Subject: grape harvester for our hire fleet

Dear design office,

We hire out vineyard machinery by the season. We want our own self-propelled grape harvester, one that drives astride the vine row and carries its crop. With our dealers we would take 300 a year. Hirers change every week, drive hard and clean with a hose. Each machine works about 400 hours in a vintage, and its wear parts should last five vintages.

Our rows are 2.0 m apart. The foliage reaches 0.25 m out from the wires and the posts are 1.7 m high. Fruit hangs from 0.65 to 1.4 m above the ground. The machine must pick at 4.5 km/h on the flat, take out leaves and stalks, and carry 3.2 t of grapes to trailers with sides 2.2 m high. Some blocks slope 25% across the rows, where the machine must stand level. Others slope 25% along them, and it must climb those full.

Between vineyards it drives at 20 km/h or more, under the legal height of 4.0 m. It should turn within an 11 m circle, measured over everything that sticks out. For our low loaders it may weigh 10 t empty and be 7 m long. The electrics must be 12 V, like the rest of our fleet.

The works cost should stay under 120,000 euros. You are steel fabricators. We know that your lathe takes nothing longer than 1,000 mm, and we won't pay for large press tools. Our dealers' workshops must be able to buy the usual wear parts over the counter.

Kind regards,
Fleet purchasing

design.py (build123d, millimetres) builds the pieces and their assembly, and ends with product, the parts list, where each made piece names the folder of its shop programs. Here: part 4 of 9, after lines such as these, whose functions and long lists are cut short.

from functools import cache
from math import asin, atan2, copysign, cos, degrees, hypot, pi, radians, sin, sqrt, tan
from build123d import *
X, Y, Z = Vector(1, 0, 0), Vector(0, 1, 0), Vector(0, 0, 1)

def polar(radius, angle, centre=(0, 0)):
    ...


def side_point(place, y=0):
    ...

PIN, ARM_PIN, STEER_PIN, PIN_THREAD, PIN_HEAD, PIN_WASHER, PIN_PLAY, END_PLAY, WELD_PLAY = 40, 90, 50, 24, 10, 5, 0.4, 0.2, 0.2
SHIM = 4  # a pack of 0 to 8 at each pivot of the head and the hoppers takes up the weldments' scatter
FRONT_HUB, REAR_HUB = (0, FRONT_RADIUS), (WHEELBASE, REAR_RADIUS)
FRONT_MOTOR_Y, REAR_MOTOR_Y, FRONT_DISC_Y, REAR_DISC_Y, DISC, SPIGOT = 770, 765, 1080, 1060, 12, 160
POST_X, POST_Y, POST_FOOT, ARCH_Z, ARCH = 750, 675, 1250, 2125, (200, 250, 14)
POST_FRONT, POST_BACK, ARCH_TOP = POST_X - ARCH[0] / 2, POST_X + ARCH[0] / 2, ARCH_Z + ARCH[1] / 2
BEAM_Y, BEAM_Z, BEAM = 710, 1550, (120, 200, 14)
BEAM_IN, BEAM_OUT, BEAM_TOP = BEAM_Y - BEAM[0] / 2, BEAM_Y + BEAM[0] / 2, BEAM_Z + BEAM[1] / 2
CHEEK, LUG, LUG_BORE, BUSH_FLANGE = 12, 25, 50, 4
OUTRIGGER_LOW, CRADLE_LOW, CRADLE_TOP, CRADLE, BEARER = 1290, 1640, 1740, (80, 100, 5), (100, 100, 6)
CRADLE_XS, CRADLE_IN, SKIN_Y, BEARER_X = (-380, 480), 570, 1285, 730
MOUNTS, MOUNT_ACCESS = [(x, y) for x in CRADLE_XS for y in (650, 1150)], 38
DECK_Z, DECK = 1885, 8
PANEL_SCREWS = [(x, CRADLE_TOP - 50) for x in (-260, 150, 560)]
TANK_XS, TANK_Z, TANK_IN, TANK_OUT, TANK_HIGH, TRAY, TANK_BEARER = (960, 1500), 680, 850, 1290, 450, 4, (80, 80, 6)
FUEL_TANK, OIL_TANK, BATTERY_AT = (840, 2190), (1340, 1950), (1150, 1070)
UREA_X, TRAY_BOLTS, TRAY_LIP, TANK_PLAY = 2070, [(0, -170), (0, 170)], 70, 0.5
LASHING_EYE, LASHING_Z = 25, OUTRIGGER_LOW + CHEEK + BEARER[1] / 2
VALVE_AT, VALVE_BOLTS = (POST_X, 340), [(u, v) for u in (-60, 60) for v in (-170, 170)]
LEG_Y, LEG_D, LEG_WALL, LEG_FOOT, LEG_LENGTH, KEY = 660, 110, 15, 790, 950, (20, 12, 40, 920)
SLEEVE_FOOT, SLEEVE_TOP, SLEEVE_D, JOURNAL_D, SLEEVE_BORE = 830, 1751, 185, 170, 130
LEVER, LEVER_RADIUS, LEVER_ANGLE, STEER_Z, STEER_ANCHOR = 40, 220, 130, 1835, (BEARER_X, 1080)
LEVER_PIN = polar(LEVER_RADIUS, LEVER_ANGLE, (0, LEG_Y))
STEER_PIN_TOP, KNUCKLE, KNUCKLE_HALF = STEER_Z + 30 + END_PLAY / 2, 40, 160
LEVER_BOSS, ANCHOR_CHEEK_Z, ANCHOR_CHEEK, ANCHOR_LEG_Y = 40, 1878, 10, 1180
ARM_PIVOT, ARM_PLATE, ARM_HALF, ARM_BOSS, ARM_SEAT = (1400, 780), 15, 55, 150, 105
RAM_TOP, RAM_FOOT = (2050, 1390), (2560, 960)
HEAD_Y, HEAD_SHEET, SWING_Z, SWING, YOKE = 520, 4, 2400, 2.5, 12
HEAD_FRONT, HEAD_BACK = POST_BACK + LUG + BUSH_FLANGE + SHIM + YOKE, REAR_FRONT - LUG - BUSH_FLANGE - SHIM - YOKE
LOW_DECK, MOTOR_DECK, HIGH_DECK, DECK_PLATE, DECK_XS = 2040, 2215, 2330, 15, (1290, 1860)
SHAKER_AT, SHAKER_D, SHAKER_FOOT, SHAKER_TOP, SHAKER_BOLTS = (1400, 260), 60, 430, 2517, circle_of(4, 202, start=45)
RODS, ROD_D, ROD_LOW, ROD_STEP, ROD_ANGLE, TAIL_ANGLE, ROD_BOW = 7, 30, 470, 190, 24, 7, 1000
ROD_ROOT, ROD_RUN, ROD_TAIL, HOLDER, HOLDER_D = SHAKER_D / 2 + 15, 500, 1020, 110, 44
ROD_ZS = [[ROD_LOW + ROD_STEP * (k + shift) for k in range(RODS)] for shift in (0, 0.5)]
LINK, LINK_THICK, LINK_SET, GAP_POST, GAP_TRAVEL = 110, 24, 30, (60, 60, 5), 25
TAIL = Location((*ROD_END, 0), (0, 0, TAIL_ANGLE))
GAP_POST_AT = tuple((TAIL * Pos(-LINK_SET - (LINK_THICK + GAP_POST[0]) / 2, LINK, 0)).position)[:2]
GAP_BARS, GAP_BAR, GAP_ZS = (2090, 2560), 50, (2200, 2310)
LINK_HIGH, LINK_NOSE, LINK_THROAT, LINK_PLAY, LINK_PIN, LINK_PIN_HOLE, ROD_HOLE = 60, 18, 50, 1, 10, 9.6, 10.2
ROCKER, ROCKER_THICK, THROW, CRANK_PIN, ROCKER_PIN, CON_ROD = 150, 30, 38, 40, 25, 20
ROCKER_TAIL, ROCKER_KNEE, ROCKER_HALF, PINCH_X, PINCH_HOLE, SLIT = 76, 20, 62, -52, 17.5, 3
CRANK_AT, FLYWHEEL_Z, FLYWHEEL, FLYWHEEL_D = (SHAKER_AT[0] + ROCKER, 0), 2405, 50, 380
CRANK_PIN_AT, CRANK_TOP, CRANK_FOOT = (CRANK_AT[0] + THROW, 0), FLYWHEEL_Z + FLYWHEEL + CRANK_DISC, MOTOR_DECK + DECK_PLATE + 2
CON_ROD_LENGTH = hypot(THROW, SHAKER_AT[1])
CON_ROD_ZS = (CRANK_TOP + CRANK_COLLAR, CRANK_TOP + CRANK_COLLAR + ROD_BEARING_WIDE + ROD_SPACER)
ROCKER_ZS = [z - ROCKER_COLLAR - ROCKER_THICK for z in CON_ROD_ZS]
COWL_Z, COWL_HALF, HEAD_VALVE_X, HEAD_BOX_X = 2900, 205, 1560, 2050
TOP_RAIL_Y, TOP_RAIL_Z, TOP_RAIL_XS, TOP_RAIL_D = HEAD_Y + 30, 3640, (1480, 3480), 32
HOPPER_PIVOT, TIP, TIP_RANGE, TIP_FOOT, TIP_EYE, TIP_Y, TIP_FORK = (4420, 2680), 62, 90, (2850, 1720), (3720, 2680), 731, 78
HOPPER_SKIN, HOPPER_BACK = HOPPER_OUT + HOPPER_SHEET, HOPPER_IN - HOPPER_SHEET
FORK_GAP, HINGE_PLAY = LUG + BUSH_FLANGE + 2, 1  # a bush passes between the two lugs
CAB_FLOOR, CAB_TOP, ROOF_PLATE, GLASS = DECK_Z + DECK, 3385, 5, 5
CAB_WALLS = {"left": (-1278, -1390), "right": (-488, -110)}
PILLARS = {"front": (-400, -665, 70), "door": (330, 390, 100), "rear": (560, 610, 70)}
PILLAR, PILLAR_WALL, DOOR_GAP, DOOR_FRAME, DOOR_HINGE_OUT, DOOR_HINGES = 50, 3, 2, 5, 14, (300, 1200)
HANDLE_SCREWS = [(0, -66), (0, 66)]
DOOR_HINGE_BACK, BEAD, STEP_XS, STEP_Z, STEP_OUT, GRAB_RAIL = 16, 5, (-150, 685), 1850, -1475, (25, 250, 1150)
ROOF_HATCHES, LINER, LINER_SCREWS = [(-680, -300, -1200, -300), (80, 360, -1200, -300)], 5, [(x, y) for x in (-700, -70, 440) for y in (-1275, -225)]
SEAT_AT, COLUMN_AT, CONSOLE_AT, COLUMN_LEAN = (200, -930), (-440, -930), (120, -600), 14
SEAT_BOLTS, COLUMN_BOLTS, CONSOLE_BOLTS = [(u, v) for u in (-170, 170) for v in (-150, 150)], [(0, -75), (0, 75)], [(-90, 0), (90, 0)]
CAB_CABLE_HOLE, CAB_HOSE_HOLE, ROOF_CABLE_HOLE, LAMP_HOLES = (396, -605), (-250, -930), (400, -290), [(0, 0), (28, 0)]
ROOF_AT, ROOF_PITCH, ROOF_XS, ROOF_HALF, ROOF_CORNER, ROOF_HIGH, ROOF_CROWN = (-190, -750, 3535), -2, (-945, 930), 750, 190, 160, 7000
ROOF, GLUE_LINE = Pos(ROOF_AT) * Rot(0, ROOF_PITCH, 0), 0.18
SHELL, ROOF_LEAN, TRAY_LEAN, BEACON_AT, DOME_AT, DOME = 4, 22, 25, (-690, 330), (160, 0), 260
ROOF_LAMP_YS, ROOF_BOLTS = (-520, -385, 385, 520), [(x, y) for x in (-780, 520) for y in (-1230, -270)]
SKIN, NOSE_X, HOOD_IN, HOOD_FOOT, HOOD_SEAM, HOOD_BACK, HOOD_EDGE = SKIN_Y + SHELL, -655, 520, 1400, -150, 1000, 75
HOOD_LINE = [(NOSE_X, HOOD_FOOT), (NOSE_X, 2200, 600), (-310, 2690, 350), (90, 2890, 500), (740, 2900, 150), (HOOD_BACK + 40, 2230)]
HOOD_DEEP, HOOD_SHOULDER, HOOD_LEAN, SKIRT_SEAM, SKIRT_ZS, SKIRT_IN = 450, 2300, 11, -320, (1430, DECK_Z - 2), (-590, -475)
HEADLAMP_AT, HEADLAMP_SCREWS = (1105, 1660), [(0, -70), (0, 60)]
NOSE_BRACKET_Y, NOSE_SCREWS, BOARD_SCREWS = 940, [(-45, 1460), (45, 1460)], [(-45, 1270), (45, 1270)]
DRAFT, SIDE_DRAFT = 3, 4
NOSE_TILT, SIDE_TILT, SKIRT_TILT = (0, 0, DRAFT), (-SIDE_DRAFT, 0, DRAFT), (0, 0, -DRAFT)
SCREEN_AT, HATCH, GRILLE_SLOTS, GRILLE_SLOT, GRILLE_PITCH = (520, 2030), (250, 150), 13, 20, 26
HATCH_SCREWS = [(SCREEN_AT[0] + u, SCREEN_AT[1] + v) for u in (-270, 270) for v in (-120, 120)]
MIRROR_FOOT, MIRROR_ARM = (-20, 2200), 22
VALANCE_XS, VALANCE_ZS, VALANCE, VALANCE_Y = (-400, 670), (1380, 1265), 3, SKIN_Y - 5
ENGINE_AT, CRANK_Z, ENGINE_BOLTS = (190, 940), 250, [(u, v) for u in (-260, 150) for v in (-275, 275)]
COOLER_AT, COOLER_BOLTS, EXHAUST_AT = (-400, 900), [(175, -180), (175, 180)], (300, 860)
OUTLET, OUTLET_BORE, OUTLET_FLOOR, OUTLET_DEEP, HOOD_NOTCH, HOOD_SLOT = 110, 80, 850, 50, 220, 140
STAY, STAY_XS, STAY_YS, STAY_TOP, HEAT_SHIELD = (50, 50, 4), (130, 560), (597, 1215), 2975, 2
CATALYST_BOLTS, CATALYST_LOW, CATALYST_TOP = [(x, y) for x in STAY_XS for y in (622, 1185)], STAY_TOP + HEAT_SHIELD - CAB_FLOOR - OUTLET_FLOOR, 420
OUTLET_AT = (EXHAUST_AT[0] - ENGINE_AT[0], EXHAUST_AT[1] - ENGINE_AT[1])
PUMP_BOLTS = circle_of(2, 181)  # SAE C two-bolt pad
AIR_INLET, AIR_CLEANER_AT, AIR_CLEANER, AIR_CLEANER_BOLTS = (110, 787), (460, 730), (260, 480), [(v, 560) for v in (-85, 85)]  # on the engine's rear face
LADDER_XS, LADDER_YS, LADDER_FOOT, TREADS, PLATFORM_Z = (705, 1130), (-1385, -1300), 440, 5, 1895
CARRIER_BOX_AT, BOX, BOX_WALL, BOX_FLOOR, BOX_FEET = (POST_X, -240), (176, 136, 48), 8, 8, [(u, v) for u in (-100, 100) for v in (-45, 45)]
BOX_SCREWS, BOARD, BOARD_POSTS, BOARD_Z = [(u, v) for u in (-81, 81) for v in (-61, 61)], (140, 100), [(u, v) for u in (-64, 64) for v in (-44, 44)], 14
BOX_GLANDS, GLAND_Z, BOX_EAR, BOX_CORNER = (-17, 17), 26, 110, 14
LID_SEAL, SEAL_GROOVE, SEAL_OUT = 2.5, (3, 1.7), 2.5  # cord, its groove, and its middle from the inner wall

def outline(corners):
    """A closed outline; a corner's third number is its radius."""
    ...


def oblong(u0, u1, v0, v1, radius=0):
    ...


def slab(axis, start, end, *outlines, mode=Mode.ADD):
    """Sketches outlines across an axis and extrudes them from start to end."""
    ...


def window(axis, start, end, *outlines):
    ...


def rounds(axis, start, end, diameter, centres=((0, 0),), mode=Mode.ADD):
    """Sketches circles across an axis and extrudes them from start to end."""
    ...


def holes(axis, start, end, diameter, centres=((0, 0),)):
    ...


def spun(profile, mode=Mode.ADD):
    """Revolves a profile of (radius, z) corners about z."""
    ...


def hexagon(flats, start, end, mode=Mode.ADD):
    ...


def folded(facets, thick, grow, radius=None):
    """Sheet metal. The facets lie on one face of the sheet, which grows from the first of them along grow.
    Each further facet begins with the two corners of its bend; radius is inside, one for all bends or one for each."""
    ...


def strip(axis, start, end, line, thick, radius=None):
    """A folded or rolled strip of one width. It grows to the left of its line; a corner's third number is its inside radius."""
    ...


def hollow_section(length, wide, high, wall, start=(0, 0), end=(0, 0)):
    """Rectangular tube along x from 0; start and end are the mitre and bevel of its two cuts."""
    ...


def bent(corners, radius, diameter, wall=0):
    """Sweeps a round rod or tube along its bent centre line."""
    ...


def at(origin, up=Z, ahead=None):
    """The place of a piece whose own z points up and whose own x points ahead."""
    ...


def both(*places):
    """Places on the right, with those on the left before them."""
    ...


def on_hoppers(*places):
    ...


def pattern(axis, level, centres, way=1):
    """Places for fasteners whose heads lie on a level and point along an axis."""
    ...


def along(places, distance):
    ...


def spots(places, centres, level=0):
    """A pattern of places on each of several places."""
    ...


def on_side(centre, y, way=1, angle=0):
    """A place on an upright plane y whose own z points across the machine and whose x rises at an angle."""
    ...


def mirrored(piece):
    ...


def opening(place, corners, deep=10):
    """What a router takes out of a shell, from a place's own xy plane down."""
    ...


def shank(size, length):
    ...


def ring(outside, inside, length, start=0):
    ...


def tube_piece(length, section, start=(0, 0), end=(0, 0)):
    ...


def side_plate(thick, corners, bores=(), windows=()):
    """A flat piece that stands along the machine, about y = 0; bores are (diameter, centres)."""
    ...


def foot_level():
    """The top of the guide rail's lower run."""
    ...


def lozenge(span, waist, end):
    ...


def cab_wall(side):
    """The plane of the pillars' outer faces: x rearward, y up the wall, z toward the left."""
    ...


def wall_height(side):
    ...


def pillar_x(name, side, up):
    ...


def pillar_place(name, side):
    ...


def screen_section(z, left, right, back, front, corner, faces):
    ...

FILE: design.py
def screen_body(faces, past):
    """The screen from floor to roof between two faces; its edges run on past the pillars' front faces."""
    (left_low, left_high), (right_low, right_high), (low, high, size) = *CAB_WALLS.values(), PILLARS["front"]
    with BuildPart() as part:
        loft([screen_section(CAB_FLOOR, left_low, right_low, low - size / 2 + past, NOSE_X + 3, 110, faces), screen_section(CAB_TOP, left_high, right_high, high - size / 2 + past, -1000, 190, faces)], ruled=True)
    return part.part


def inside_screen_bead(mode):
    low, high, size = PILLARS["front"]
    edge = [(low + (high - low) * (z - CAB_FLOOR) / (CAB_TOP - CAB_FLOOR) - size / 2 - BEAD - 1, z) for z in (CAB_FLOOR + BEAD, CAB_TOP - BEAD)]
    slab("Y", -1500, 0, [*edge, (-1100, CAB_TOP - BEAD), (-1100, CAB_FLOOR + BEAD)], mode=mode)


def make_windscreen():
    with BuildPart() as part:
        add(screen_body((0, 6), 0))
        inside_screen_bead(Mode.INTERSECT)
    return part.part


def make_screen_bead():
    """The adhesive bead that seals the screen all round and keeps its edges off the steel."""
    with BuildPart() as part:
        add(screen_body((-1, 14), 0))
        inside_screen_bead(Mode.SUBTRACT)
    return part.part


def bay(side, first, last, front=0, back=0, margin=12, radius=20):
    """The outline between the middles of two pillars, in the plane of their wall."""
    low, high = margin, wall_height(side) - margin
    return [(pillar_x(name, side, up) + shift, up, radius) for name, shift, up in ((first, front, low), (last, -back, low), (last, -back, high), (first, front, high))]


def pane(corners, start):
    with BuildPart() as part:
        slab("Z", start, start + GLASS, corners)
    return part.part


def make_side_window():
    return pane(bay("right", "front", "rear"), -GLASS)


def make_quarter_window():
    return pane(bay("left", "door", "rear", front=28), 0)

def rear_pane(inset, bead, front, back):
    """A pane between the rear pillars, inset from their outer faces and by a bead from floor and roof."""
    (left_low, left_high), (right_low, right_high), (low, high, _) = *CAB_WALLS.values(), PILLARS["rear"]
    sections = []
    for z in (CAB_FLOOR + bead, CAB_TOP - bead):
        x, left, right = (a + (b - a) * (z - CAB_FLOOR) / (CAB_TOP - CAB_FLOOR) for a, b in ((low, high), (left_low, left_high), (right_low, right_high)))
        sections.append(Pos(0, 0, z) * outline(oblong(x + front, x + back, left + inset * wall_height("left") / (CAB_TOP - CAB_FLOOR), right - inset * wall_height("right") / (CAB_TOP - CAB_FLOOR))))
    with BuildPart() as part:
        loft(sections, ruled=True)
    return part.part


def make_rear_window():
    return rear_pane(PILLAR + BEAD, BEAD, 20, 20 + GLASS)


def make_window_bead():
    with BuildPart() as part:
        add(rear_pane(PILLAR, 0, 15, 28))
        add(rear_pane(PILLAR + BEAD, BEAD, 10, 35), mode=Mode.SUBTRACT)
    return part.part


def make_door_frame():
    with BuildPart() as part:
        slab("Z", DOOR_GAP, DOOR_GAP + DOOR_FRAME, bay("left", "front", "door", DOOR_HINGE_BACK + 16, 25, radius=40))
        window("Z", 0, 20, bay("left", "front", "door", DOOR_HINGE_BACK + 90, 100, 70, 70))
        holes("Z", 0, 20, 6.6, [(door_lock_at()[0] + u, door_lock_at()[1] + v) for u, v in HANDLE_SCREWS])
    return part.part


def door_lock_at():
    return pillar_x("door", "left", 620) - 68, 620


def make_door_glass():
    with BuildPart() as part:
        slab("Z", DOOR_GAP + DOOR_FRAME, DOOR_GAP + DOOR_FRAME + GLASS, bay("left", "front", "door", DOOR_HINGE_BACK + 75, 87, 52, 80))
        window("Z", 0, 20, oblong(door_lock_at()[0] - 40, door_lock_at()[0] + 40, 520, 720, 30))
    return part.part


def make_door_handle():
    with BuildPart() as part:
        slab("Z", 0, 32, oblong(-18, 18, -80, 80, 16))
        window("X", -18, 18, oblong(-55, 55, 6, 22, 6))
        holes("Z", 0, 14, 6, HANDLE_SCREWS)
    return part.part


def door_hinge_place(up):
    """On the front pillar: the door opens forward, away from the ladder."""
    wall = cab_wall("left")
    return at(wall.from_local_coords((pillar_x("front", "left", up) + DOOR_HINGE_BACK, up, DOOR_HINGE_OUT)), Plane(pillar_place("front", "left")).x_dir, wall.z_dir)


def make_hinge_pin_half():
    """With a headed pin, and a lug that stops the door at 90 degrees."""
    face = DOOR_GAP + DOOR_FRAME - DOOR_HINGE_OUT
    with BuildPart() as part:
        rounds("Z", -50, 0, 20)
        slab("Z", -50, 0, oblong(-DOOR_HINGE_OUT, 0, -6, 6))
        rounds("Z", 0, 51, 10)
        rounds("Z", 50.2, 56, 20)
        slab("Z", -15, 0, oblong(0, 22, -face - 13, -face - 5))
        slab("Z", 0, 25, oblong(12, 22, -face - 13, -face - 5))
    return part.part


def make_hinge_eye_half():
    face = DOOR_GAP + DOOR_FRAME - DOOR_HINGE_OUT
    with BuildPart() as part:
        rounds("Z", 0.2, 50, 20)
        slab("Z", 0.2, 50, oblong(face, face + 5, 0, 65))
        holes("Z", 0, 50, 10.1)
    return part.part


def make_seat():
    with BuildPart() as part:
        slab("Y", -235, 235, [(-270, 330, 40), (230, 300, 40), (330, 950, 40), (240, 970, 40), (130, 440, 60), (-270, 460, 50)])
        slab("X", -280, 340, [(-235, 300, 40), (235, 300, 40), (235, 750, 300), (170, 975, 70), (-170, 975, 70), (-235, 750, 300)], mode=Mode.INTERSECT)
        slab("Y", -110, 110, [(255, 940), (300, 935), (335, 1130, 25), (255, 1145, 30)])
        slab("Z", 10, 335, oblong(-140, 140, -125, 125, 30))
        slab("Z", 0, 10, oblong(-190, 190, -170, 170, 15))
        holes("Z", 0, 10, 11, SEAT_BOLTS)
    return part.part


def wheel_place():
    return at((COLUMN_AT[0] + 190, COLUMN_AT[1], CAB_FLOOR + 790), Vector(sin(radians(2 * COLUMN_LEAN)), 0, cos(radians(2 * COLUMN_LEAN))))


def make_steering_column():
    with BuildPart() as part:
        slab("Y", -45, 45, [(-45, 10), (55, 10), (110, 480, 300), (235, 760), (145, 808), (15, 510, 400)])
        slab("Z", 0, 10, oblong(-55, 65, -92, 92, 12))
        holes("Z", 0, 10, 11, COLUMN_BOLTS)
        add(Pos(-COLUMN_AT[0], -COLUMN_AT[1], -CAB_FLOOR) * wheel_place() * ring(24.1, 0, 80, -70), mode=Mode.SUBTRACT)
    return part.part


def make_steering_wheel():
    with BuildPart() as part:
        with Locations((0, 0, 75)):
            Torus(175, 15)
        slab("Z", 68, 80, *([polar(175, a - 4), polar(175, a + 4), polar(25, a + 40), polar(25, a - 40)] for a in (0, 120, 240)))
        spun([(0, -68), (12, -68), (12, 5), (38, 40), (42, 88, 10), (0, 92)])
    return part.part


def make_armrest_console():
    with BuildPart() as part:
        slab("Z", 0, 10, oblong(-110, 110, -35, 35, 10))
        slab("Z", 10, 600, oblong(-55, 55, -30, 30, 12))
        slab("Y", -55, 75, [(-420, 620, 15), (130, 580, 20), (130, 680, 25), (-420, 690, 20)])
        rounds("Z", 680, 830, 48, [(-330, -5)])
        rounds("Z", 680, 712, 40, [(-200, 35)])
        slab("Y", 40, 70, [(-420, 650), (-395, 650), (-470, 900), (-495, 900)])
        slab("X", -510, -470, oblong(-60, 200, 880, 1070, 15))
        holes("Z", 0, 10, 11, CONSOLE_BOLTS)
    return part.part


# ---------------------------------------------------------------- roof
def roof_outline(z, lean, skin):
    """The roof's plan at a height above or below its seam, less a skin."""
    inset = abs(z) * tan(radians(lean)) + skin / cos(radians(lean))
    return Pos(0, 0, z) * outline(oblong(ROOF_XS[0] + inset, ROOF_XS[1] - inset, inset - ROOF_HALF, ROOF_HALF - inset, ROOF_CORNER - inset))


@cache
def roof_body(skin, past):
    """The crowned cap above the seam, less a skin; it runs on below the seam by past."""
    with BuildPart() as part:
        add(roof_outline(0, ROOF_LEAN, skin - past * sin(radians(ROOF_LEAN))).moved(Pos(0, 0, -past)))
        extrude(amount=ROOF_HIGH + 2 * past + 20, dir=Z, taper=ROOF_LEAN)
        with Locations(Location((60, 0, ROOF_HIGH - ROOF_CROWN), (90, 0, -90))):
            Sphere(ROOF_CROWN - skin, mode=Mode.INTERSECT)
        fillet(part.faces().filter_by(GeomType.SPHERE)[0].edges(), 70 - skin)
    return part.part


def make_roof_cap():
    with BuildPart() as part:
        add(roof_body(0, 0))
        add(roof_body(SHELL, 30), mode=Mode.SUBTRACT)
        add([place * ring(9, 0, 30, -15) for place in roof_cap_holes()], mode=Mode.SUBTRACT)
    return part.part


def roof_seat(centre):
    u, v = centre[0] - 60, centre[1]
    spoke = Vector(u, v, sqrt(ROOF_CROWN**2 - u * u - v * v))
    return at(Vector(60, 0, ROOF_HIGH - ROOF_CROWN) + spoke, spoke)


def roof_cap_holes():
    return [*spots([roof_seat(BEACON_AT)], LAMP_HOLES), roof_seat(DOME_AT)]


def make_roof_dome():
    with BuildPart() as part:
        spun([(0, 0), (DOME / 2, 0), (DOME / 2 - 12, 38, 30), (20, 50), (0, 50)])
        spun([(15, 0), (DOME / 2 - 5, 0), (DOME / 2 - 15, 34, 26), (15, 46)], Mode.SUBTRACT)
        holes("Z", 0, 18, 8)
    return part.part


@cache
def roof_tray_body(skin, past):
    """The flared tray below the seam, whose floor lies level on the roof plate."""
    floor = Plane(ROOF.inverse() * Pos(0, 0, CAB_TOP + ROOF_PLATE + skin))
    with BuildPart() as part:
        add(roof_outline(0, TRAY_LEAN, skin - past * sin(radians(TRAY_LEAN))).moved(Pos(0, 0, past)))
        extrude(amount=230 + past, dir=-Z, taper=TRAY_LEAN)
        split(bisect_by=floor, keep=Keep.TOP)
        fillet(part.faces().sort_by(Axis.Z)[0].edges(), 28 - skin)
    return part.part


def fascia_place(y, back=False):
    """A place on the tray's front or rear wall."""
    lean, way = radians(TRAY_LEAN), 1 if back else -1
    return at((ROOF_XS[back] - way * 52 * tan(lean), y, -52), Vector(way * cos(lean), 0, -sin(lean)), Y * way)


def fascia_places():
    return [*(fascia_place(y) for y in ROOF_LAMP_YS), *(fascia_place(y, True) for y in ROOF_LAMP_YS[::3])]


def make_roof_tray():
    with BuildPart() as part:
        add(roof_tray_body(0, 0))
        add(roof_tray_body(SHELL, 30), mode=Mode.SUBTRACT)
        add([place * ring(9, 0, 12, -8) for place in spots([*fascia_places(), fascia_place(0)], LAMP_HOLES)], mode=Mode.SUBTRACT)
        add([ROOF.inverse() * Pos(x, y, CAB_TOP) * ring(9, 0, 20) for x, y in (*ROOF_BOLTS, *LINER_SCREWS, ROOF_CABLE_HOLE)], mode=Mode.SUBTRACT)
        add([opening(ROOF.inverse() * Pos(0, 0, CAB_TOP + ROOF_PLATE + SHELL), oblong(*hatch, 60)) for hatch in ROOF_HATCHES], mode=Mode.SUBTRACT)
    return part.part


def make_work_lamp():
    with BuildPart() as part:
        with BuildSketch():
            Ellipse(62, 40)
        extrude(amount=42)
        fillet(part.faces().sort_by(Axis.Z)[-1].edges(), 14)
        holes("Z", 0, 18, 8)
    return part.part


def make_wiper():
    """Motor boss, arms and blade; own x lies across the cab and y runs up the fascia."""
    with BuildPart() as part:
        slab("Z", 0, 55, oblong(-60, 60, -25, 25, 24))
        for x in (-45, 30):
            slab("X", x, x + 15, [(0, 38), (0, 52), (-150, 60), (-820, 142), (-820, 130), (-150, 48)])
        slab("X", -45, 45, [(-790, 138), (-820, 142), (-820, 122), (-790, 115)])
        slab("X", -8, 8, [(-420, 28), (-1180, 216), (-1180, 202), (-420, 14)])
        holes("Z", 0, 18, 8)
    return part.part


def make_beacon():
    with BuildPart() as part:
        spun([(0, 0), (55, 0), (58, 35), (52, 38), (50, 135, 35), (0, 138)])
        holes("Z", 0, 18, 8)
    return part.part


# ---------------------------------------------------------------- hood, skirt and their fittings
def shifted(line, skin):
    """An open line moved to its right by a skin, its radii with it."""
    ways = [(Vector(*b[:2]) - Vector(*a[:2])).normalized().cross(Z) for a, b in zip(line, line[1:])]
    moves = [(a + b) / (1 + a.dot(b)) * skin for a, b in zip([ways[0], *ways], [*ways, ways[-1]])]
    return [(p[0] + m.X, p[1] + m.Y, *(r - skin for r in p[2:])) for p, m in zip(line, moves)]


@cache
def hood_body(skin):
    """The whole hood less a skin. It runs on below its foot, where the shells are trimmed."""
    low, top = HOOD_FOOT - 100, 3000
    line = shifted([(NOSE_X, low), *HOOD_LINE[1:-1], (HOOD_LINE[-1][0] + (HOOD_LINE[-1][0] - HOOD_LINE[-2][0]) * (HOOD_LINE[-1][1] - low) / (HOOD_LINE[-2][1] - HOOD_LINE[-1][1]), low)], skin)
    side = shifted([(SKIN - (top - HOOD_SHOULDER) * tan(radians(HOOD_LEAN)), top), (SKIN, HOOD_SHOULDER, 600), (SKIN, low - 50)], skin)
    with BuildPart() as part:
        slab("Y", 0, SKIN + 10, line)
        slab("X", NOSE_X - 10, 2000, [*side, (0, low - 50), (0, top)], mode=Mode.INTERSECT)
        inward = Vector(*polar(1, 90 - 2 * DRAFT))
        split(bisect_by=Plane(Vector(HOOD_SEAM, HOOD_IN) + inward * skin, z_dir=inward), keep=Keep.TOP)
        rims = [e for e in part.edges() if e.center().Z > low + 10 and e.bounding_box().size.Y < 0.5 * e.length]
        fillet([e for e in rims if not (e.length > 1200 and abs(e.tangent_at(0.5).X) > 0.99)], HOOD_EDGE - skin)
    return part.part


def trimmed(body, tilt, corner, size):
    """The shell of a body inside a box that is square to its forming tool; the box reaches from a corner by size."""
    with BuildPart() as part:
        add(body(0))
        add(body(SHELL), mode=Mode.SUBTRACT)
        with Locations(Pos(corner) * Rot(*tilt).inverse() * Pos(Vector(size) / 2)):
            Box(*map(abs, size), mode=Mode.INTERSECT)
    return part.part


def nose_holes(side):
    y, z = HEADLAMP_AT
    return [(side * (y + u), z + v) for u, v in (*HEADLAMP_SCREWS, (0, 0))] + [(side * NOSE_BRACKET_Y + u, v) for u, v in NOSE_SCREWS]


def make_hood_nose():
    with BuildPart() as part:
        add(trimmed(hood_body, NOSE_TILT, (HOOD_SEAM, SKIN + 50, HOOD_FOOT), (-600, -900, 1600)))
        holes("X", NOSE_X, NOSE_X + SHELL, 9, nose_holes(1))
        window("X", NOSE_X, on_slope(520)[0], *air_windows())
        holes("Y", SKIN_Y, SKIN, 9, PANEL_SCREWS[:1])
    return part.part


def on_slope(run):
    (x0, z0, _), (x1, z1, _) = HOOD_LINE[1:3]
    return polar(run, degrees(atan2(z1 - z0, x1 - x0)), (x0, z0))


def slope_normal():
    return (side_point(on_slope(1)) - side_point(on_slope(0))).cross(Y)


def air_windows():
    """The cooler's two intakes behind the grille, seen from ahead."""
    inner, outer = 718, 1058
    lower = [(inner, 1535, 20), (885, 1535, 20), (960, 1790, 40), (outer, 1945, 20), (outer, 2160, 20), (inner, 2160, 20)]
    return lower, oblong(inner, outer, on_slope(20)[1], on_slope(460)[1], 20)


def service_hatch():
    (x, z), (long, high) = SCREEN_AT, HATCH
    return oblong(x - long, x + long, z - high, z + high, 40)


def hood_roof():
    """The place on the hood's flat top where the exhaust comes through."""
    (x0, z0, _), (x1, z1, _) = HOOD_LINE[3:5]
    return at((*EXHAUST_AT, z0 + (z1 - z0) * (EXHAUST_AT[0] - x0) / (x1 - x0)), Vector(z0 - z1, 0, x1 - x0))


def exhaust_slot(wide):
    return oblong(-wide / 2, wide / 2, HOOD_IN - EXHAUST_AT[1], wide / 2, wide / 2)


def make_hood_side():
    with BuildPart() as part:
        rim = Pos(HOOD_SEAM + 3, SKIN + 50, HOOD_FOOT + 3) * Rot(*SIDE_TILT).inverse() * Pos(0, -HOOD_DEEP, 0)
        add(trimmed(hood_body, SIDE_TILT, rim.position, (HOOD_BACK - HOOD_SEAM - 40, 900, 1700)))
        holes("Y", SKIN_Y, SKIN, 9, [*PANEL_SCREWS[1:], *((MIRROR_FOOT[0] + u, MIRROR_FOOT[1]) for u in (-45, 45))])
        holes("Y", SKIN_Y, SKIN, 11, HATCH_SCREWS)
        window("Y", SKIN_Y, SKIN, service_hatch())
        add(opening(hood_roof(), exhaust_slot(HOOD_NOTCH)), mode=Mode.SUBTRACT)
    return part.part


def make_hood_top():
    """The metal top round the exhaust. Its slot lets the hood come off sideways, past the pipe."""
    (x0, z0, _), ridge, (x1, z1, _) = HOOD_LINE[2:5]
    front, back = polar(240, degrees(atan2(z0 - ridge[1], x0 - ridge[0])), ridge[:2]), polar(530, degrees(atan2(z1 - ridge[1], x1 - ridge[0])), ridge[:2])
    with BuildPart() as part:
        strip("Y", STAY_YS[0] + 35, EXHAUST_AT[1] + HOOD_NOTCH / 2 + 25, [front, ridge, back], 2)
        add(opening(hood_roof(), exhaust_slot(HOOD_SLOT)), mode=Mode.SUBTRACT)
    return part.part


def make_grille():
    """Slotted sheet that follows the nose: narrow beside the headlamp, wide above it."""
    (x, knee, radius), top = HOOD_LINE[1], on_slope(490)
    inner, outer = HOOD_IN + 160, 1120
    fold = [(x, inner, knee), (x, outer, knee)]
    with BuildPart() as part:
        folded([[*fold, (x, outer, 1990), (x, 985, 1780), (x, 905, 1500), (x, inner + 25, 1500), (x, inner, 1990)], [*fold, (top[0], outer - 45, top[1]), (top[0], inner, top[1])]], 2, -X, radius)
        slots = [(y - GRILLE_SLOT / 2, y + GRILLE_SLOT / 2) for y in range(inner + 50, inner + 50 + GRILLE_SLOTS * GRILLE_PITCH, GRILLE_PITCH)]
        feet = (1540,) * 6 + (1580, 1670, 1760, 1820, 1860, 1900, 1940)
        window("X", x - 2, x, *(oblong(*ys, foot, 1980, 4) for ys, foot in zip(slots, feet)))
        add([opening(at(side_point(on_slope(0)), slope_normal(), Y), oblong(*ys, -455, -228, 4)) for ys in slots], mode=Mode.SUBTRACT)
        for ys in slots:
            with BuildPart(mode=Mode.SUBTRACT):
                strip("Y", *ys, shifted([(x, 1992), (x, knee, radius), on_slope(216)], 3), 8)
    return part.part


def make_side_screen():
    """Four screws free it, for the dipstick, the filters and the pumps."""
    x, z = SCREEN_AT
    return side_plate(2, oblong(x - 290, x + 290, z - 190, z + 190, 60), [(9, HATCH_SCREWS)], [oblong(x - 245, x + 245, z + v - 8, z + v + 8, 8) for v in range(-135, 136, 30)])


def make_hood_vent():
    return side_plate(2, [(-540, 1720, 25), (-330, 1800, 40), (-230, 2200, 25), (-480, 2080, 150)], windows=[oblong(-460, -350 + (z - 1850) / 4, z - 6, z + 6, 6) for z in range(1850, 2050, 36)])


@cache
def skirt_body(skin):
    low, high = SKIRT_ZS[0] - 100, SKIRT_ZS[1] + 100
    outward = Vector(-tan(radians(2 * DRAFT)), 1, (SKIRT_IN[0] - SKIRT_IN[1]) / (SKIRT_ZS[1] - SKIRT_ZS[0])).normalized()
    with BuildPart() as part:
        slab("X", NOSE_X + skin, SKIRT_SEAM + 100, oblong(skin - SKIN, 0, low, high))
        split(bisect_by=Plane(Vector(SKIRT_SEAM, SKIRT_IN[0], SKIRT_ZS[0]) - outward * skin, z_dir=outward), keep=Keep.BOTTOM)
        fillet([e for e in part.faces().sort_by(Axis.X)[0].edges() if abs(e.tangent_at(0).Z) > 0.5], HOOD_EDGE + 10 - skin)
    return part.part


def make_skirt_nose():
    with BuildPart() as part:
        add(trimmed(skirt_body, SKIRT_TILT, (SKIRT_SEAM, -SKIN - 30, SKIRT_ZS[0]), (-450, 1000, SKIRT_ZS[1] - SKIRT_ZS[0])))
        holes("X", NOSE_X, NOSE_X + SHELL, 9, nose_holes(-1))
    return part.part


def make_skirt_side():
    low, high = SKIRT_ZS
    return side_plate(SHELL, [(SKIRT_SEAM + 3, low), (0, low + 10), (640, low + 90, 15), (640, high), (SKIRT_SEAM + 3, high)], [(9, PANEL_SCREWS)])


def valance_bolts():
    return [(x, SKIN_Y - CRADLE[0] / 2) for x, _ in PANEL_SCREWS]


def make_right_valance():
    """The dark fairing between the blue panels and the front tyre."""
    fold = [Vector(x, VALANCE_Y, CRADLE_LOW) for x in VALANCE_XS]
    foot = [Vector(x, VALANCE_Y, z) for x, z in zip(VALANCE_XS, VALANCE_ZS)]
    with BuildPart() as part:
        folded([[*fold, *foot[::-1]], [*fold, *(p - Y * 65 for p in fold[::-1])]], VALANCE, -Y)
        holes("Z", CRADLE_LOW - VALANCE, CRADLE_LOW, 9, valance_bolts())
    return part.part


def make_left_valance():
    return mirrored(make_right_valance())


def make_nose_bracket():
    face = NOSE_X + SHELL
    with BuildPart() as part:
        strip("Y", -70, 70, [(face, 1190), (face, 1680), (CRADLE_XS[0] - CRADLE[0] / 2, 1680)][::-1], 6)
        holes("X", face, face + 6, 8, [*NOSE_SCREWS, *BOARD_SCREWS])
    return part.part


def make_warning_board():
    with BuildPart() as part:
        slab("X", -2, 0, oblong(-225, 225, 1170, 1370, 10))
        holes("X", -2, 0, 9, BOARD_SCREWS)
    return part.part


def make_tie_down_eye():
    """Closes the end of the lashing arm."""
    low, high = LASHING_Z - BEARER[1] / 2, LASHING_Z + BEARER[1] / 2
    with BuildPart() as part:
        slab("X", -LASHING_EYE / 2, LASHING_EYE / 2, [(930, high), (620, high, 8), (604, 1325), (540, 1265, 30), (595, 1205, 30), (715, low - 4), (930, 1340)])
        holes("X", -LASHING_EYE, LASHING_EYE, 32, [(598, 1262)])
    return part.part


def make_headlamp():
    """A teardrop lamp; own y points up."""
    with BuildPart() as part:
        slab("Z", 0, 22, [(-88, -145, 45), (88, -145, 45), (75, 20, 200), (0, 215, 22), (-75, 20, 200)])
        fillet(part.faces().sort_by(Axis.Z)[-1].edges(), 10)
        rounds("Z", 22, 28, 105, [(0, -65)])
        rounds("Z", 22, 26, 55, [(0, 55)])
        holes("Z", 0, 16, 8, HEADLAMP_SCREWS)
    return part.part


def make_mirror_foot():
    x, z = MIRROR_FOOT
    return side_plate(8, oblong(x - 62, x + 62, z - 30, z + 30, 12), [(8, [(x - 45, z), (x + 45, z)])])


def right_mirror_line():
    x, z = MIRROR_FOOT
    return [(x, SKIN + 8, z), (x, SKIN + 110, z), (-560, 1530, 2450), (-560, 1530, 3060)]


def left_mirror_line():
    wall = cab_wall("left")
    root = wall.from_local_coords((pillar_x("front", "left", 800) - 16, 800, 0))
    elbow = root + wall.z_dir * 130
    return [root, elbow, (-720, -1640, 2620), (-720, -1640, 3230)]


def make_right_mirror_arm():
    with BuildPart() as part:
        bent(right_mirror_line(), 55, MIRROR_ARM, 2)
    return part.part


def make_left_mirror_arm():
    with BuildPart() as part:
        bent(left_mirror_line(), 55, MIRROR_ARM, 2)
    return part.part


def mirror_head(high, cap=0):
    """A mirror head that clamps on an upright arm, whose end its cap may close; its glass looks along +x."""
    with BuildPart() as part:
        slab("X", -30, 45, oblong(-90, 90, cap - high, cap, 40))
        fillet(part.faces().sort_by(Axis.X)[0].edges(), 22)
        window("X", 41, 45, oblong(-80, 80, cap + 10 - high, cap - 10, 30))
        holes("Z", -high, 0, MIRROR_ARM)
    return part.part


# ---------------------------------------------------------------- power unit
def make_engine_bed():
    with BuildPart() as part:
        slab("Z", DECK_Z, CAB_FLOOR, oblong(-480, 640, HOOD_IN + 50, SKIN_Y - 25, 40))
        holes("Z", DECK_Z, CAB_FLOOR, 17.5, MOUNTS)
        holes("Z", DECK_Z, CAB_FLOOR, 12, [(x + u, y + v) for (x, y), bolts in ((ENGINE_AT, ENGINE_BOLTS), (COOLER_AT, COOLER_BOLTS)) for u, v in bolts])
        window("Z", DECK_Z, CAB_FLOOR, oblong(20, 280, 800, 1080, 50))
    return part.part


def make_engine():
    """Four cylinders in line, with sump, head, flywheel housing, manifolds, turbocharger and its inlet elbow, filter, alternator and starter."""
    top = OUTLET_AT
    with BuildPart() as part:
        slab("X", -330, 250, [(-120, 0), (120, 0), (165, 130), (165, 330), (115, 430), (115, 640), (90, 740, 25), (-90, 740, 25), (-115, 640), (-115, 430), (-165, 330), (-165, 130)])
        slab("Z", 0, 12, *(oblong(u - 35, u + 35, -297, 297, 12) for u in (-260, 150)))
        rounds("X", 250, 380, 450, [(0, CRANK_Z)])
        rounds("X", -370, -330, 190, [(0, CRANK_Z), (0, 520)])
        rounds("X", -290, 210, 95, [(-140, 590), (140, 580)])
        rounds("X", -350, -150, 150, [(170, 420)])
        rounds("X", 20, 260, 110, [(200, 190)])
        rounds("Z", 230, 450, 100, [(-60, -195)])
        rounds("X", top[0] - 110, top[0] + 60, 170, [(top[1] - 40, 740)])
        rounds("Y", -200, AIR_INLET[0] + 60, 100, [(-40, AIR_INLET[1])])
        rounds("Z", 740, OUTLET_FLOOR + OUTLET_DEEP, OUTLET, [top])
        holes("Z", OUTLET_FLOOR, OUTLET_FLOOR + OUTLET_DEEP, OUTLET_BORE, [top])
        holes("X", 360, 380, 127, [(0, CRANK_Z)])
        holes("X", 350, 380, 16, [(u, CRANK_Z + v) for u, v in PUMP_BOLTS])
        holes("Z", 0, 12, 13.5, ENGINE_BOLTS)
        holes("X", 220, 250, 12, AIR_CLEANER_BOLTS)
    return part.part


def make_air_cleaner():
    """Lies across, behind the engine, in its cradle. It draws at the hood's open inner side; its element comes out on that side too."""
    (x, z), (diameter, long) = AIR_CLEANER_AT, AIR_CLEANER
    with BuildPart() as part:
        slab("X", 250, 260, oblong(-105, 105, 535, 585, 12))
        slab("Y", -55, 55, [(260, 535), (x + 60, 535), (x + 60, z - 80), (260, 585)])
        rounds("Y", -long / 2, long / 2, diameter, [AIR_CLEANER_AT])
        rounds("X", x - diameter / 2 - 30, x, 90, [AIR_INLET])
        holes("Y", -long / 2, 40 - long / 2, 110, [AIR_CLEANER_AT])
        holes("X", 250, 260, 13.5, AIR_CLEANER_BOLTS)
    return part.part


def make_pump_stack():
    """The charge filter stands out toward the service hatch."""
    with BuildPart() as part:
        slab("Z", 0, 22, lozenge(181, 74, 20))
        rounds("Z", -12, 0, 126.9)
        slab("Z", 22, 220, oblong(-105, 105, -105, 105, 25))
        slab("Z", 220, 330, oblong(-100, 100, -100, 100, 25))
        slab("Z", 330, 400, oblong(-70, 70, -75, 75, 20))
        rounds("X", 95, 285, 76, [(65, 130)])
        window("Z", 22, 400, *(oblong(u - 24, u + 24, -24, 24, 20) for u, _ in PUMP_BOLTS))
        holes("Z", 0, 22, 17.5, PUMP_BOLTS)
    return part.part


def make_cooler():
    with BuildPart() as part:
        slab("X", -70, 50, oblong(-290, 290, 30, 480, 15))
        window("X", -70, -64, *(oblong(-260, 260, z, z + 12) for z in range(60, 450, 30)))
        rounds("X", 50, 150, 440, [(0, 260)])
        window("X", 110, 150, *([(*polar(r, a + d, (0, 260)),) for r, d in ((60, 0), (205, 10), (205, 40), (60, 30))] for a in range(0, 360, 45)))
        slab("Z", 0, 10, *(oblong(-60, 195, v - 22, v + 22) for _, v in COOLER_BOLTS))
        slab("Z", 10, 30, *(oblong(-60, 40, v - 22, v + 22) for _, v in COOLER_BOLTS))
        holes("Z", 0, 10, 13.5, COOLER_BOLTS)
    return part.part


def make_catalyst_post():
    return tube_piece(STAY_TOP - STAY[1] / 2 - CAB_FLOOR, STAY, end=(0, -45))


def make_catalyst_arm():
    """With its post it carries the exhaust box from the engine's bed, over the hood."""
    with BuildPart() as part:
        hollow_section(STAY_YS[1] - STAY_YS[0], *STAY, start=(0, -45))
        holes("Z", 0, STAY[1], 8, [(y - STAY_YS[0], 0) for _, y in CATALYST_BOLTS[:2]])
    return part.part


def make_heat_shield():
    """Stands between the exhaust box and the hood, with air on both sides."""
    with BuildPart() as part:
        slab("Z", STAY_TOP, STAY_TOP + HEAT_SHIELD, oblong(80, 700, STAY_YS[0], STAY_YS[1], 25))
        holes("Z", STAY_TOP, STAY_TOP + HEAT_SHIELD, OUTLET + 10, [EXHAUST_AT])
        holes("Z", STAY_TOP, STAY_TOP + HEAT_SHIELD, 9, CATALYST_BOLTS)
    return part.part


def make_catalyst():
    """The exhaust box with its lagged inlet at the origin, its two feet, its stack, and tapped bosses for the shield."""
    feet, low, top = [(x - EXHAUST_AT[0], y - EXHAUST_AT[1]) for x, y in CATALYST_BOLTS], CATALYST_LOW, CATALYST_TOP
    with BuildPart() as part:
        rounds("Z", 0, OUTLET_DEEP, OUTLET_BORE - 0.2)
        rounds("Z", OUTLET_DEEP, low + 20, OUTLET)
        slab("Z", low, low + 7, *(oblong(x - 20, x + 20, feet[0][1] - 14, feet[1][1] + 14, 8) for x, _ in feet[::2]))
        slab("X", -200, 380, oblong(-220, 300, low + 6, top, 70))
        rounds("Z", top - 20, 860, 100, [(80, 230)])
        holes("Z", top + 80, 860, 94, [(80, 230)])
        rounds("Z", top - 10, top + 15, 26, [(u, -40) for u in (-120, 300)])
        holes("Z", top - 5, top + 15, 8, [(u, -40) for u in (-120, 300)])
        holes("Z", low, low + 7, 9, feet)
    return part.part


def make_exhaust_shield():
    low, top = CATALYST_LOW + 12, CATALYST_TOP + 15
    with BuildPart() as part:
        strip("Y", -245, 160, [(-225, low), (-225, top), (405, top), (405, low)], 1.5)
        holes("Z", top, top + 2, 9, [(u, -40) for u in (-120, 300)])
        window("X", -230, 410, *(oblong(y, y + 40, z, z + 50, 6) for y in range(-225, 140, 65) for z in (low + 25, low + 105)))
    return part.part


def make_stack_shield():
    with BuildPart() as part:
        strip("Z", CATALYST_TOP + 16.5, 850, [(125, 145), (-10, 145), (-10, 320), (125, 320)], 1.5)
        window("X", -15, -5, *(oblong(y, y + 28, z, z + 90, 6) for y in (175, 220, 265) for z in (475, 595, 715)))
    return part.part


# ---------------------------------------------------------------- ladder
def make_ladder_stringer():
    out, inside = LADDER_YS
    with BuildPart() as part:
        slab("X", -3, 3, [(out, LADDER_FOOT, 25), (inside, LADDER_FOOT, 25), (inside, CRADLE_LOW - 60), (-SKIN_Y, CRADLE_LOW - 40), (-SKIN_Y, PLATFORM_Z), (out, PLATFORM_Z)])
    return part.part


def make_ladder_tread():
    half, (out, inside) = (LADDER_XS[1] - LADDER_XS[0]) / 2 - 3, LADDER_YS
    with BuildPart() as part:
        strip("X", -half, half, [(out + 8, -28), (out + 8, 0), (inside - 8, 0), (inside - 8, -28)], 3)
        holes("Z", 0, 3, 20, [(x, (out + inside) / 2) for x in range(-175, 176, 50)])
    return part.part


def make_platform():
    with BuildPart() as part:
        strip("Y", LADDER_YS[0], -POST_Y - ARCH[1] / 2, [(LADDER_XS[0] - 15, PLATFORM_Z), (1200, PLATFORM_Z), (1200, PLATFORM_Z - 45)], 4)
        window("Z", PLATFORM_Z, PLATFORM_Z + 4, *(oblong(x, x + 150, y, y + 24, 12) for x in (790, 970) for y in range(-1320, -860, 70)))
        holes("Z", PLATFORM_Z, PLATFORM_Z + 4, 70, [(STEER_ANCHOR[0], -STEER_ANCHOR[1])])
    return part.part


def handrail_line():
    return [(1160, -1340, PLATFORM_Z + 4), (1160, -1340, 2850), (1160, -860, 2850), (1160, -860, PLATFORM_Z + 4)]


def make_handrail():
    with BuildPart() as part:
        bent(handrail_line(), 100, TOP_RAIL_D, 2)
    return part.part


# ---------------------------------------------------------------- controllers and sensors
def seal_line(out=0):
    """The middle of the lid's seal, or a line further out; it passes inside the lid's screws."""
    u, v = (size / 2 - BOX_WALL + SEAL_OUT + out for size in BOX[:2])
    return oblong(-u, u, -v, v, BOX_CORNER + SEAL_OUT + out)


def make_lid_seal():
    """Lies on its groove's floor at z = 0; the lid squeezes it by a third and seats on the housing."""
    with BuildPart() as part:
        slab("Z", 0, LID_SEAL, seal_line(LID_SEAL / 2))
        window("Z", 0, LID_SEAL, seal_line(-LID_SEAL / 2))
    return part.part


def make_controller_housing():
    """The board's screws go in with thread sealant, which shuts their holes in the floor."""
    long, wide, high = BOX
    with BuildPart() as part:
        slab("Z", 0, BOX_FLOOR, oblong(-BOX_EAR, BOX_EAR, -wide / 2, wide / 2))
        slab("Z", BOX_FLOOR, high, oblong(-long / 2, long / 2, -wide / 2, wide / 2))
        window("Z", BOX_FLOOR, high, oblong(BOX_WALL - long / 2, long / 2 - BOX_WALL, BOX_WALL - wide / 2, wide / 2 - BOX_WALL, BOX_CORNER))
        holes("Z", 0, BOX_FLOOR, 6.6, BOX_FEET)
        holes("Z", 0, BOX_FLOOR, 4, BOARD_POSTS)
        holes("Z", high - 14, high, 4, BOX_SCREWS)
        holes("X", -long / 2, long / 2, 20, [(v, GLAND_Z) for v in BOX_GLANDS])
        with BuildSketch(Plane.XY.offset(high)):
            add(outline(seal_line(SEAL_GROOVE[0] / 2)))
            add(outline(seal_line(-SEAL_GROOVE[0] / 2)), mode=Mode.SUBTRACT)
        extrude(amount=-SEAL_GROOVE[1], mode=Mode.SUBTRACT)
    return part.part


def make_controller_lid():
    with BuildPart() as part:
        slab("Z", 0, 3, oblong(-BOX[0] / 2, BOX[0] / 2, -BOX[1] / 2, BOX[1] / 2, 3))
        holes("Z", 0, 3, 4.5, BOX_SCREWS)
    return part.part


def make_valve_board():
    with BuildPart() as part:
        slab("Z", 0, 1.6, oblong(-BOARD[0] / 2, BOARD[0] / 2, -BOARD[1] / 2, BOARD[1] / 2))
        holes("Z", 0, 1.6, 4.3, BOARD_POSTS)
    return part.part


def make_cable_gland():
    with BuildPart() as part:
        hexagon(24, 0, 6)
        spun([(0, 6), (11.5, 6), (11.5, 22, 4), (0, 22)])
        shank(20, BOX_WALL)
        holes("Z", -BOX_WALL, 22, 13)
    return part.part

def sensor(wide, long, high):
    with BuildPart() as part:
        slab("Z", 0, high, oblong(-long / 2, long / 2, -wide / 2, wide / 2, 10))
        shank(10, 12)
    return part.part


# ---------------------------------------------------------------- seats of the parts that are bolted, pinned or repeated
LEGS = both(at((0, LEG_Y, LEG_FOOT)))
SLEEVES = both(at((0, LEG_Y, SLEEVE_FOOT)))
LEVERS = both(at((0, LEG_Y, SLEEVE_TOP), Z, Vector(*polar(1, LEVER_ANGLE))))
FRONT_MOTORS, REAR_MOTORS = both(on_side(FRONT_HUB, FRONT_MOTOR_Y)), both(on_side(REAR_HUB, REAR_MOTOR_Y))
ARM_PINS, RAM_TOP_PINS = both(on_side(ARM_PIVOT, BEAM_IN - CHEEK)), both(on_side(RAM_TOP, BEAM_IN - CHEEK))
RAM_FOOT_PINS = both(on_side(RAM_FOOT, BEAM_Y + ARM_HALF, -1))
LEVER_PINS, ANCHOR_PINS = both(at((*LEVER_PIN, STEER_PIN_TOP), -Z)), both(at((*STEER_ANCHOR, ANCHOR_CHEEK_Z + ANCHOR_CHEEK + END_PLAY / 2), -Z))
LEVER_GRIP, ANCHOR_GRIP, RAM_GRIP = STEER_PIN_TOP - SLEEVE_TOP + LEVER_BOSS, ANCHOR_CHEEK_Z + ANCHOR_CHEEK + END_PLAY / 2 - CRADLE_LOW, 2 * ARM_HALF + END_PLAY
SHORT_GRIP, TIP_FOOT_GRIP, TIP_EYE_GRIP = CHEEK + SHIM + BUSH_FLANGE + LUG + END_PLAY, TIP_FORK + 2 * CHEEK + END_PLAY, HOPPER_BACK - TIP_Y + TIP_FORK / 2 + CHEEK + END_PLAY
SWING_PINS = [at((HEAD_FRONT, 0, SWING_Z), -X), at((HEAD_BACK, 0, SWING_Z), X)]
HINGE_LUG_YS = (HOPPER_BACK + END_PLAY / 2 + SHIM + BUSH_FLANGE, HOPPER_SKIN - END_PLAY / 2 - SHIM - BUSH_FLANGE)
# The inner hinge takes the cylinder's thrust, so its plate lies between two lugs. The shims locate the hopper; the fork lug stands clear of it.
FORK_LUG_Y = HINGE_LUG_YS[0] - FORK_GAP - LUG
HINGE_GRIP = HINGE_LUG_YS[0] - FORK_LUG_Y + LUG + BUSH_FLANGE + HINGE_PLAY
HINGE_SHIMS = on_hoppers(on_side(HOPPER_PIVOT, HOPPER_BACK), on_side(HOPPER_PIVOT, HOPPER_SKIN, -1))
INNER_HINGE_PINS, OUTER_HINGE_PINS = on_hoppers(on_side(HOPPER_PIVOT, FORK_LUG_Y - BUSH_FLANGE - HINGE_PLAY / 2)), on_hoppers(on_side(HOPPER_PIVOT, HOPPER_SKIN + CHEEK, -1))
TIP_FOOT_PINS, TIP_EYE_PINS = both(on_side(TIP_FOOT, TIP_Y - TIP_FORK / 2 - CHEEK)), on_hoppers(on_side(TIP_EYE, TIP_Y - TIP_FORK / 2 - CHEEK))
TANK_Y = (TANK_IN + TANK_OUT) / 2
STRAPS = [at((x, y, TANK_Z)) for x, y in ((TANK_XS[0], -TANK_Y), (TANK_XS[1], -TANK_Y), (TANK_XS[1], TANK_Y))]
TRAY_UNITS = [at((x, TANK_Y, TANK_Z), -Z) for x in (BATTERY_AT[0], UREA_X)]
VALVES = [at((*VALVE_AT, ARCH_TOP)), at((HEAD_VALVE_X, 0, COWL_Z + 5))]
BOXES = [at((*CARRIER_BOX_AT, ARCH_TOP), Z, Y), at((HEAD_BOX_X, 0, COWL_Z + 5), Z, Y)]

SHAKERS = both(at((*SHAKER_AT, 0), Z, X))
SHAKER_PLATES = both(at((*SHAKER_AT, 0), Z, Vector(*polar(1, -ROD_ANGLE))))
SHAKER_BEARINGS = [place * Pos(0, 0, z + DECK_PLATE) for place in SHAKERS for z in (LOW_DECK, HIGH_DECK)]
SHAKER_MOTOR = [at((*CRANK_AT, MOTOR_DECK), -Z, X)]
CRANK_BEARINGS, CRANKSHAFT = [Pos(*CRANK_AT, z + DECK_PLATE) for z in (MOTOR_DECK, HIGH_DECK)], [Pos(*CRANK_AT, CRANK_FOOT)]
FOOT_BEARINGS = along(SHAKERS, foot_level() + CHEEK)
ROCKERS = [shaker * Pos(0, 0, z) for shaker, z in zip(SHAKERS, ROCKER_ZS)]
ROD_LEVELS = [Pos(0, 0, z) * Rot(180, 0, 0) for z in ROD_ZS[0]] + [Pos(0, 0, z) for z in ROD_ZS[1]]
HOLDERS = [plate * at((ROD_ROOT, 0, z), X, Y * side) for plate, zs, side in zip(SHAKER_PLATES, ROD_ZS, (-1, 1)) for z in zs]
LINKS = [level * TAIL * at((-LINK_SET, 0, 0), X, Y) for level in ROD_LEVELS]
LINK_PINS = [Pos(link.position + Z * LINK_HIGH / 2) for link in LINKS]
LINK_FEET = spots(LINKS, [(LINK, 0)], -LINK_THICK / 2)
GAP_BAR_ENDS = both(*pattern("Y", HEAD_Y, [(GAP_POST_AT[0], z) for z in GAP_BARS]))
GAP_POSTS = both(Pos(*GAP_POST_AT, SHAKER_FOOT) * Rot(0, 0, TAIL_ANGLE) * at((0, 0, 0), X, Z))
ACTUATORS = [at((GAP_POST_AT[0], 0, z), Y * side, X) for z, side in zip(GAP_ZS, (-1, 1))]
CON_RODS = [at((*CRANK_PIN_AT, z), Z, Vector(-THROW, side * SHAKER_AT[1]).normalized()) for z, side in zip(CON_ROD_ZS, (-1, 1))]
PINCH_BOLTS = [rocker * at((PINCH_X, inward * ROCKER_HALF, ROCKER_THICK / 2), Y * inward, X) for rocker, inward in zip(ROCKERS, (1, -1))]
ROCKER_PINS = spots(ROCKERS, [(ROCKER, 0)], ROCKER_THICK)
ROD_BEARINGS = spots(CON_RODS, [(0, 0), (CON_ROD_LENGTH, 0)])
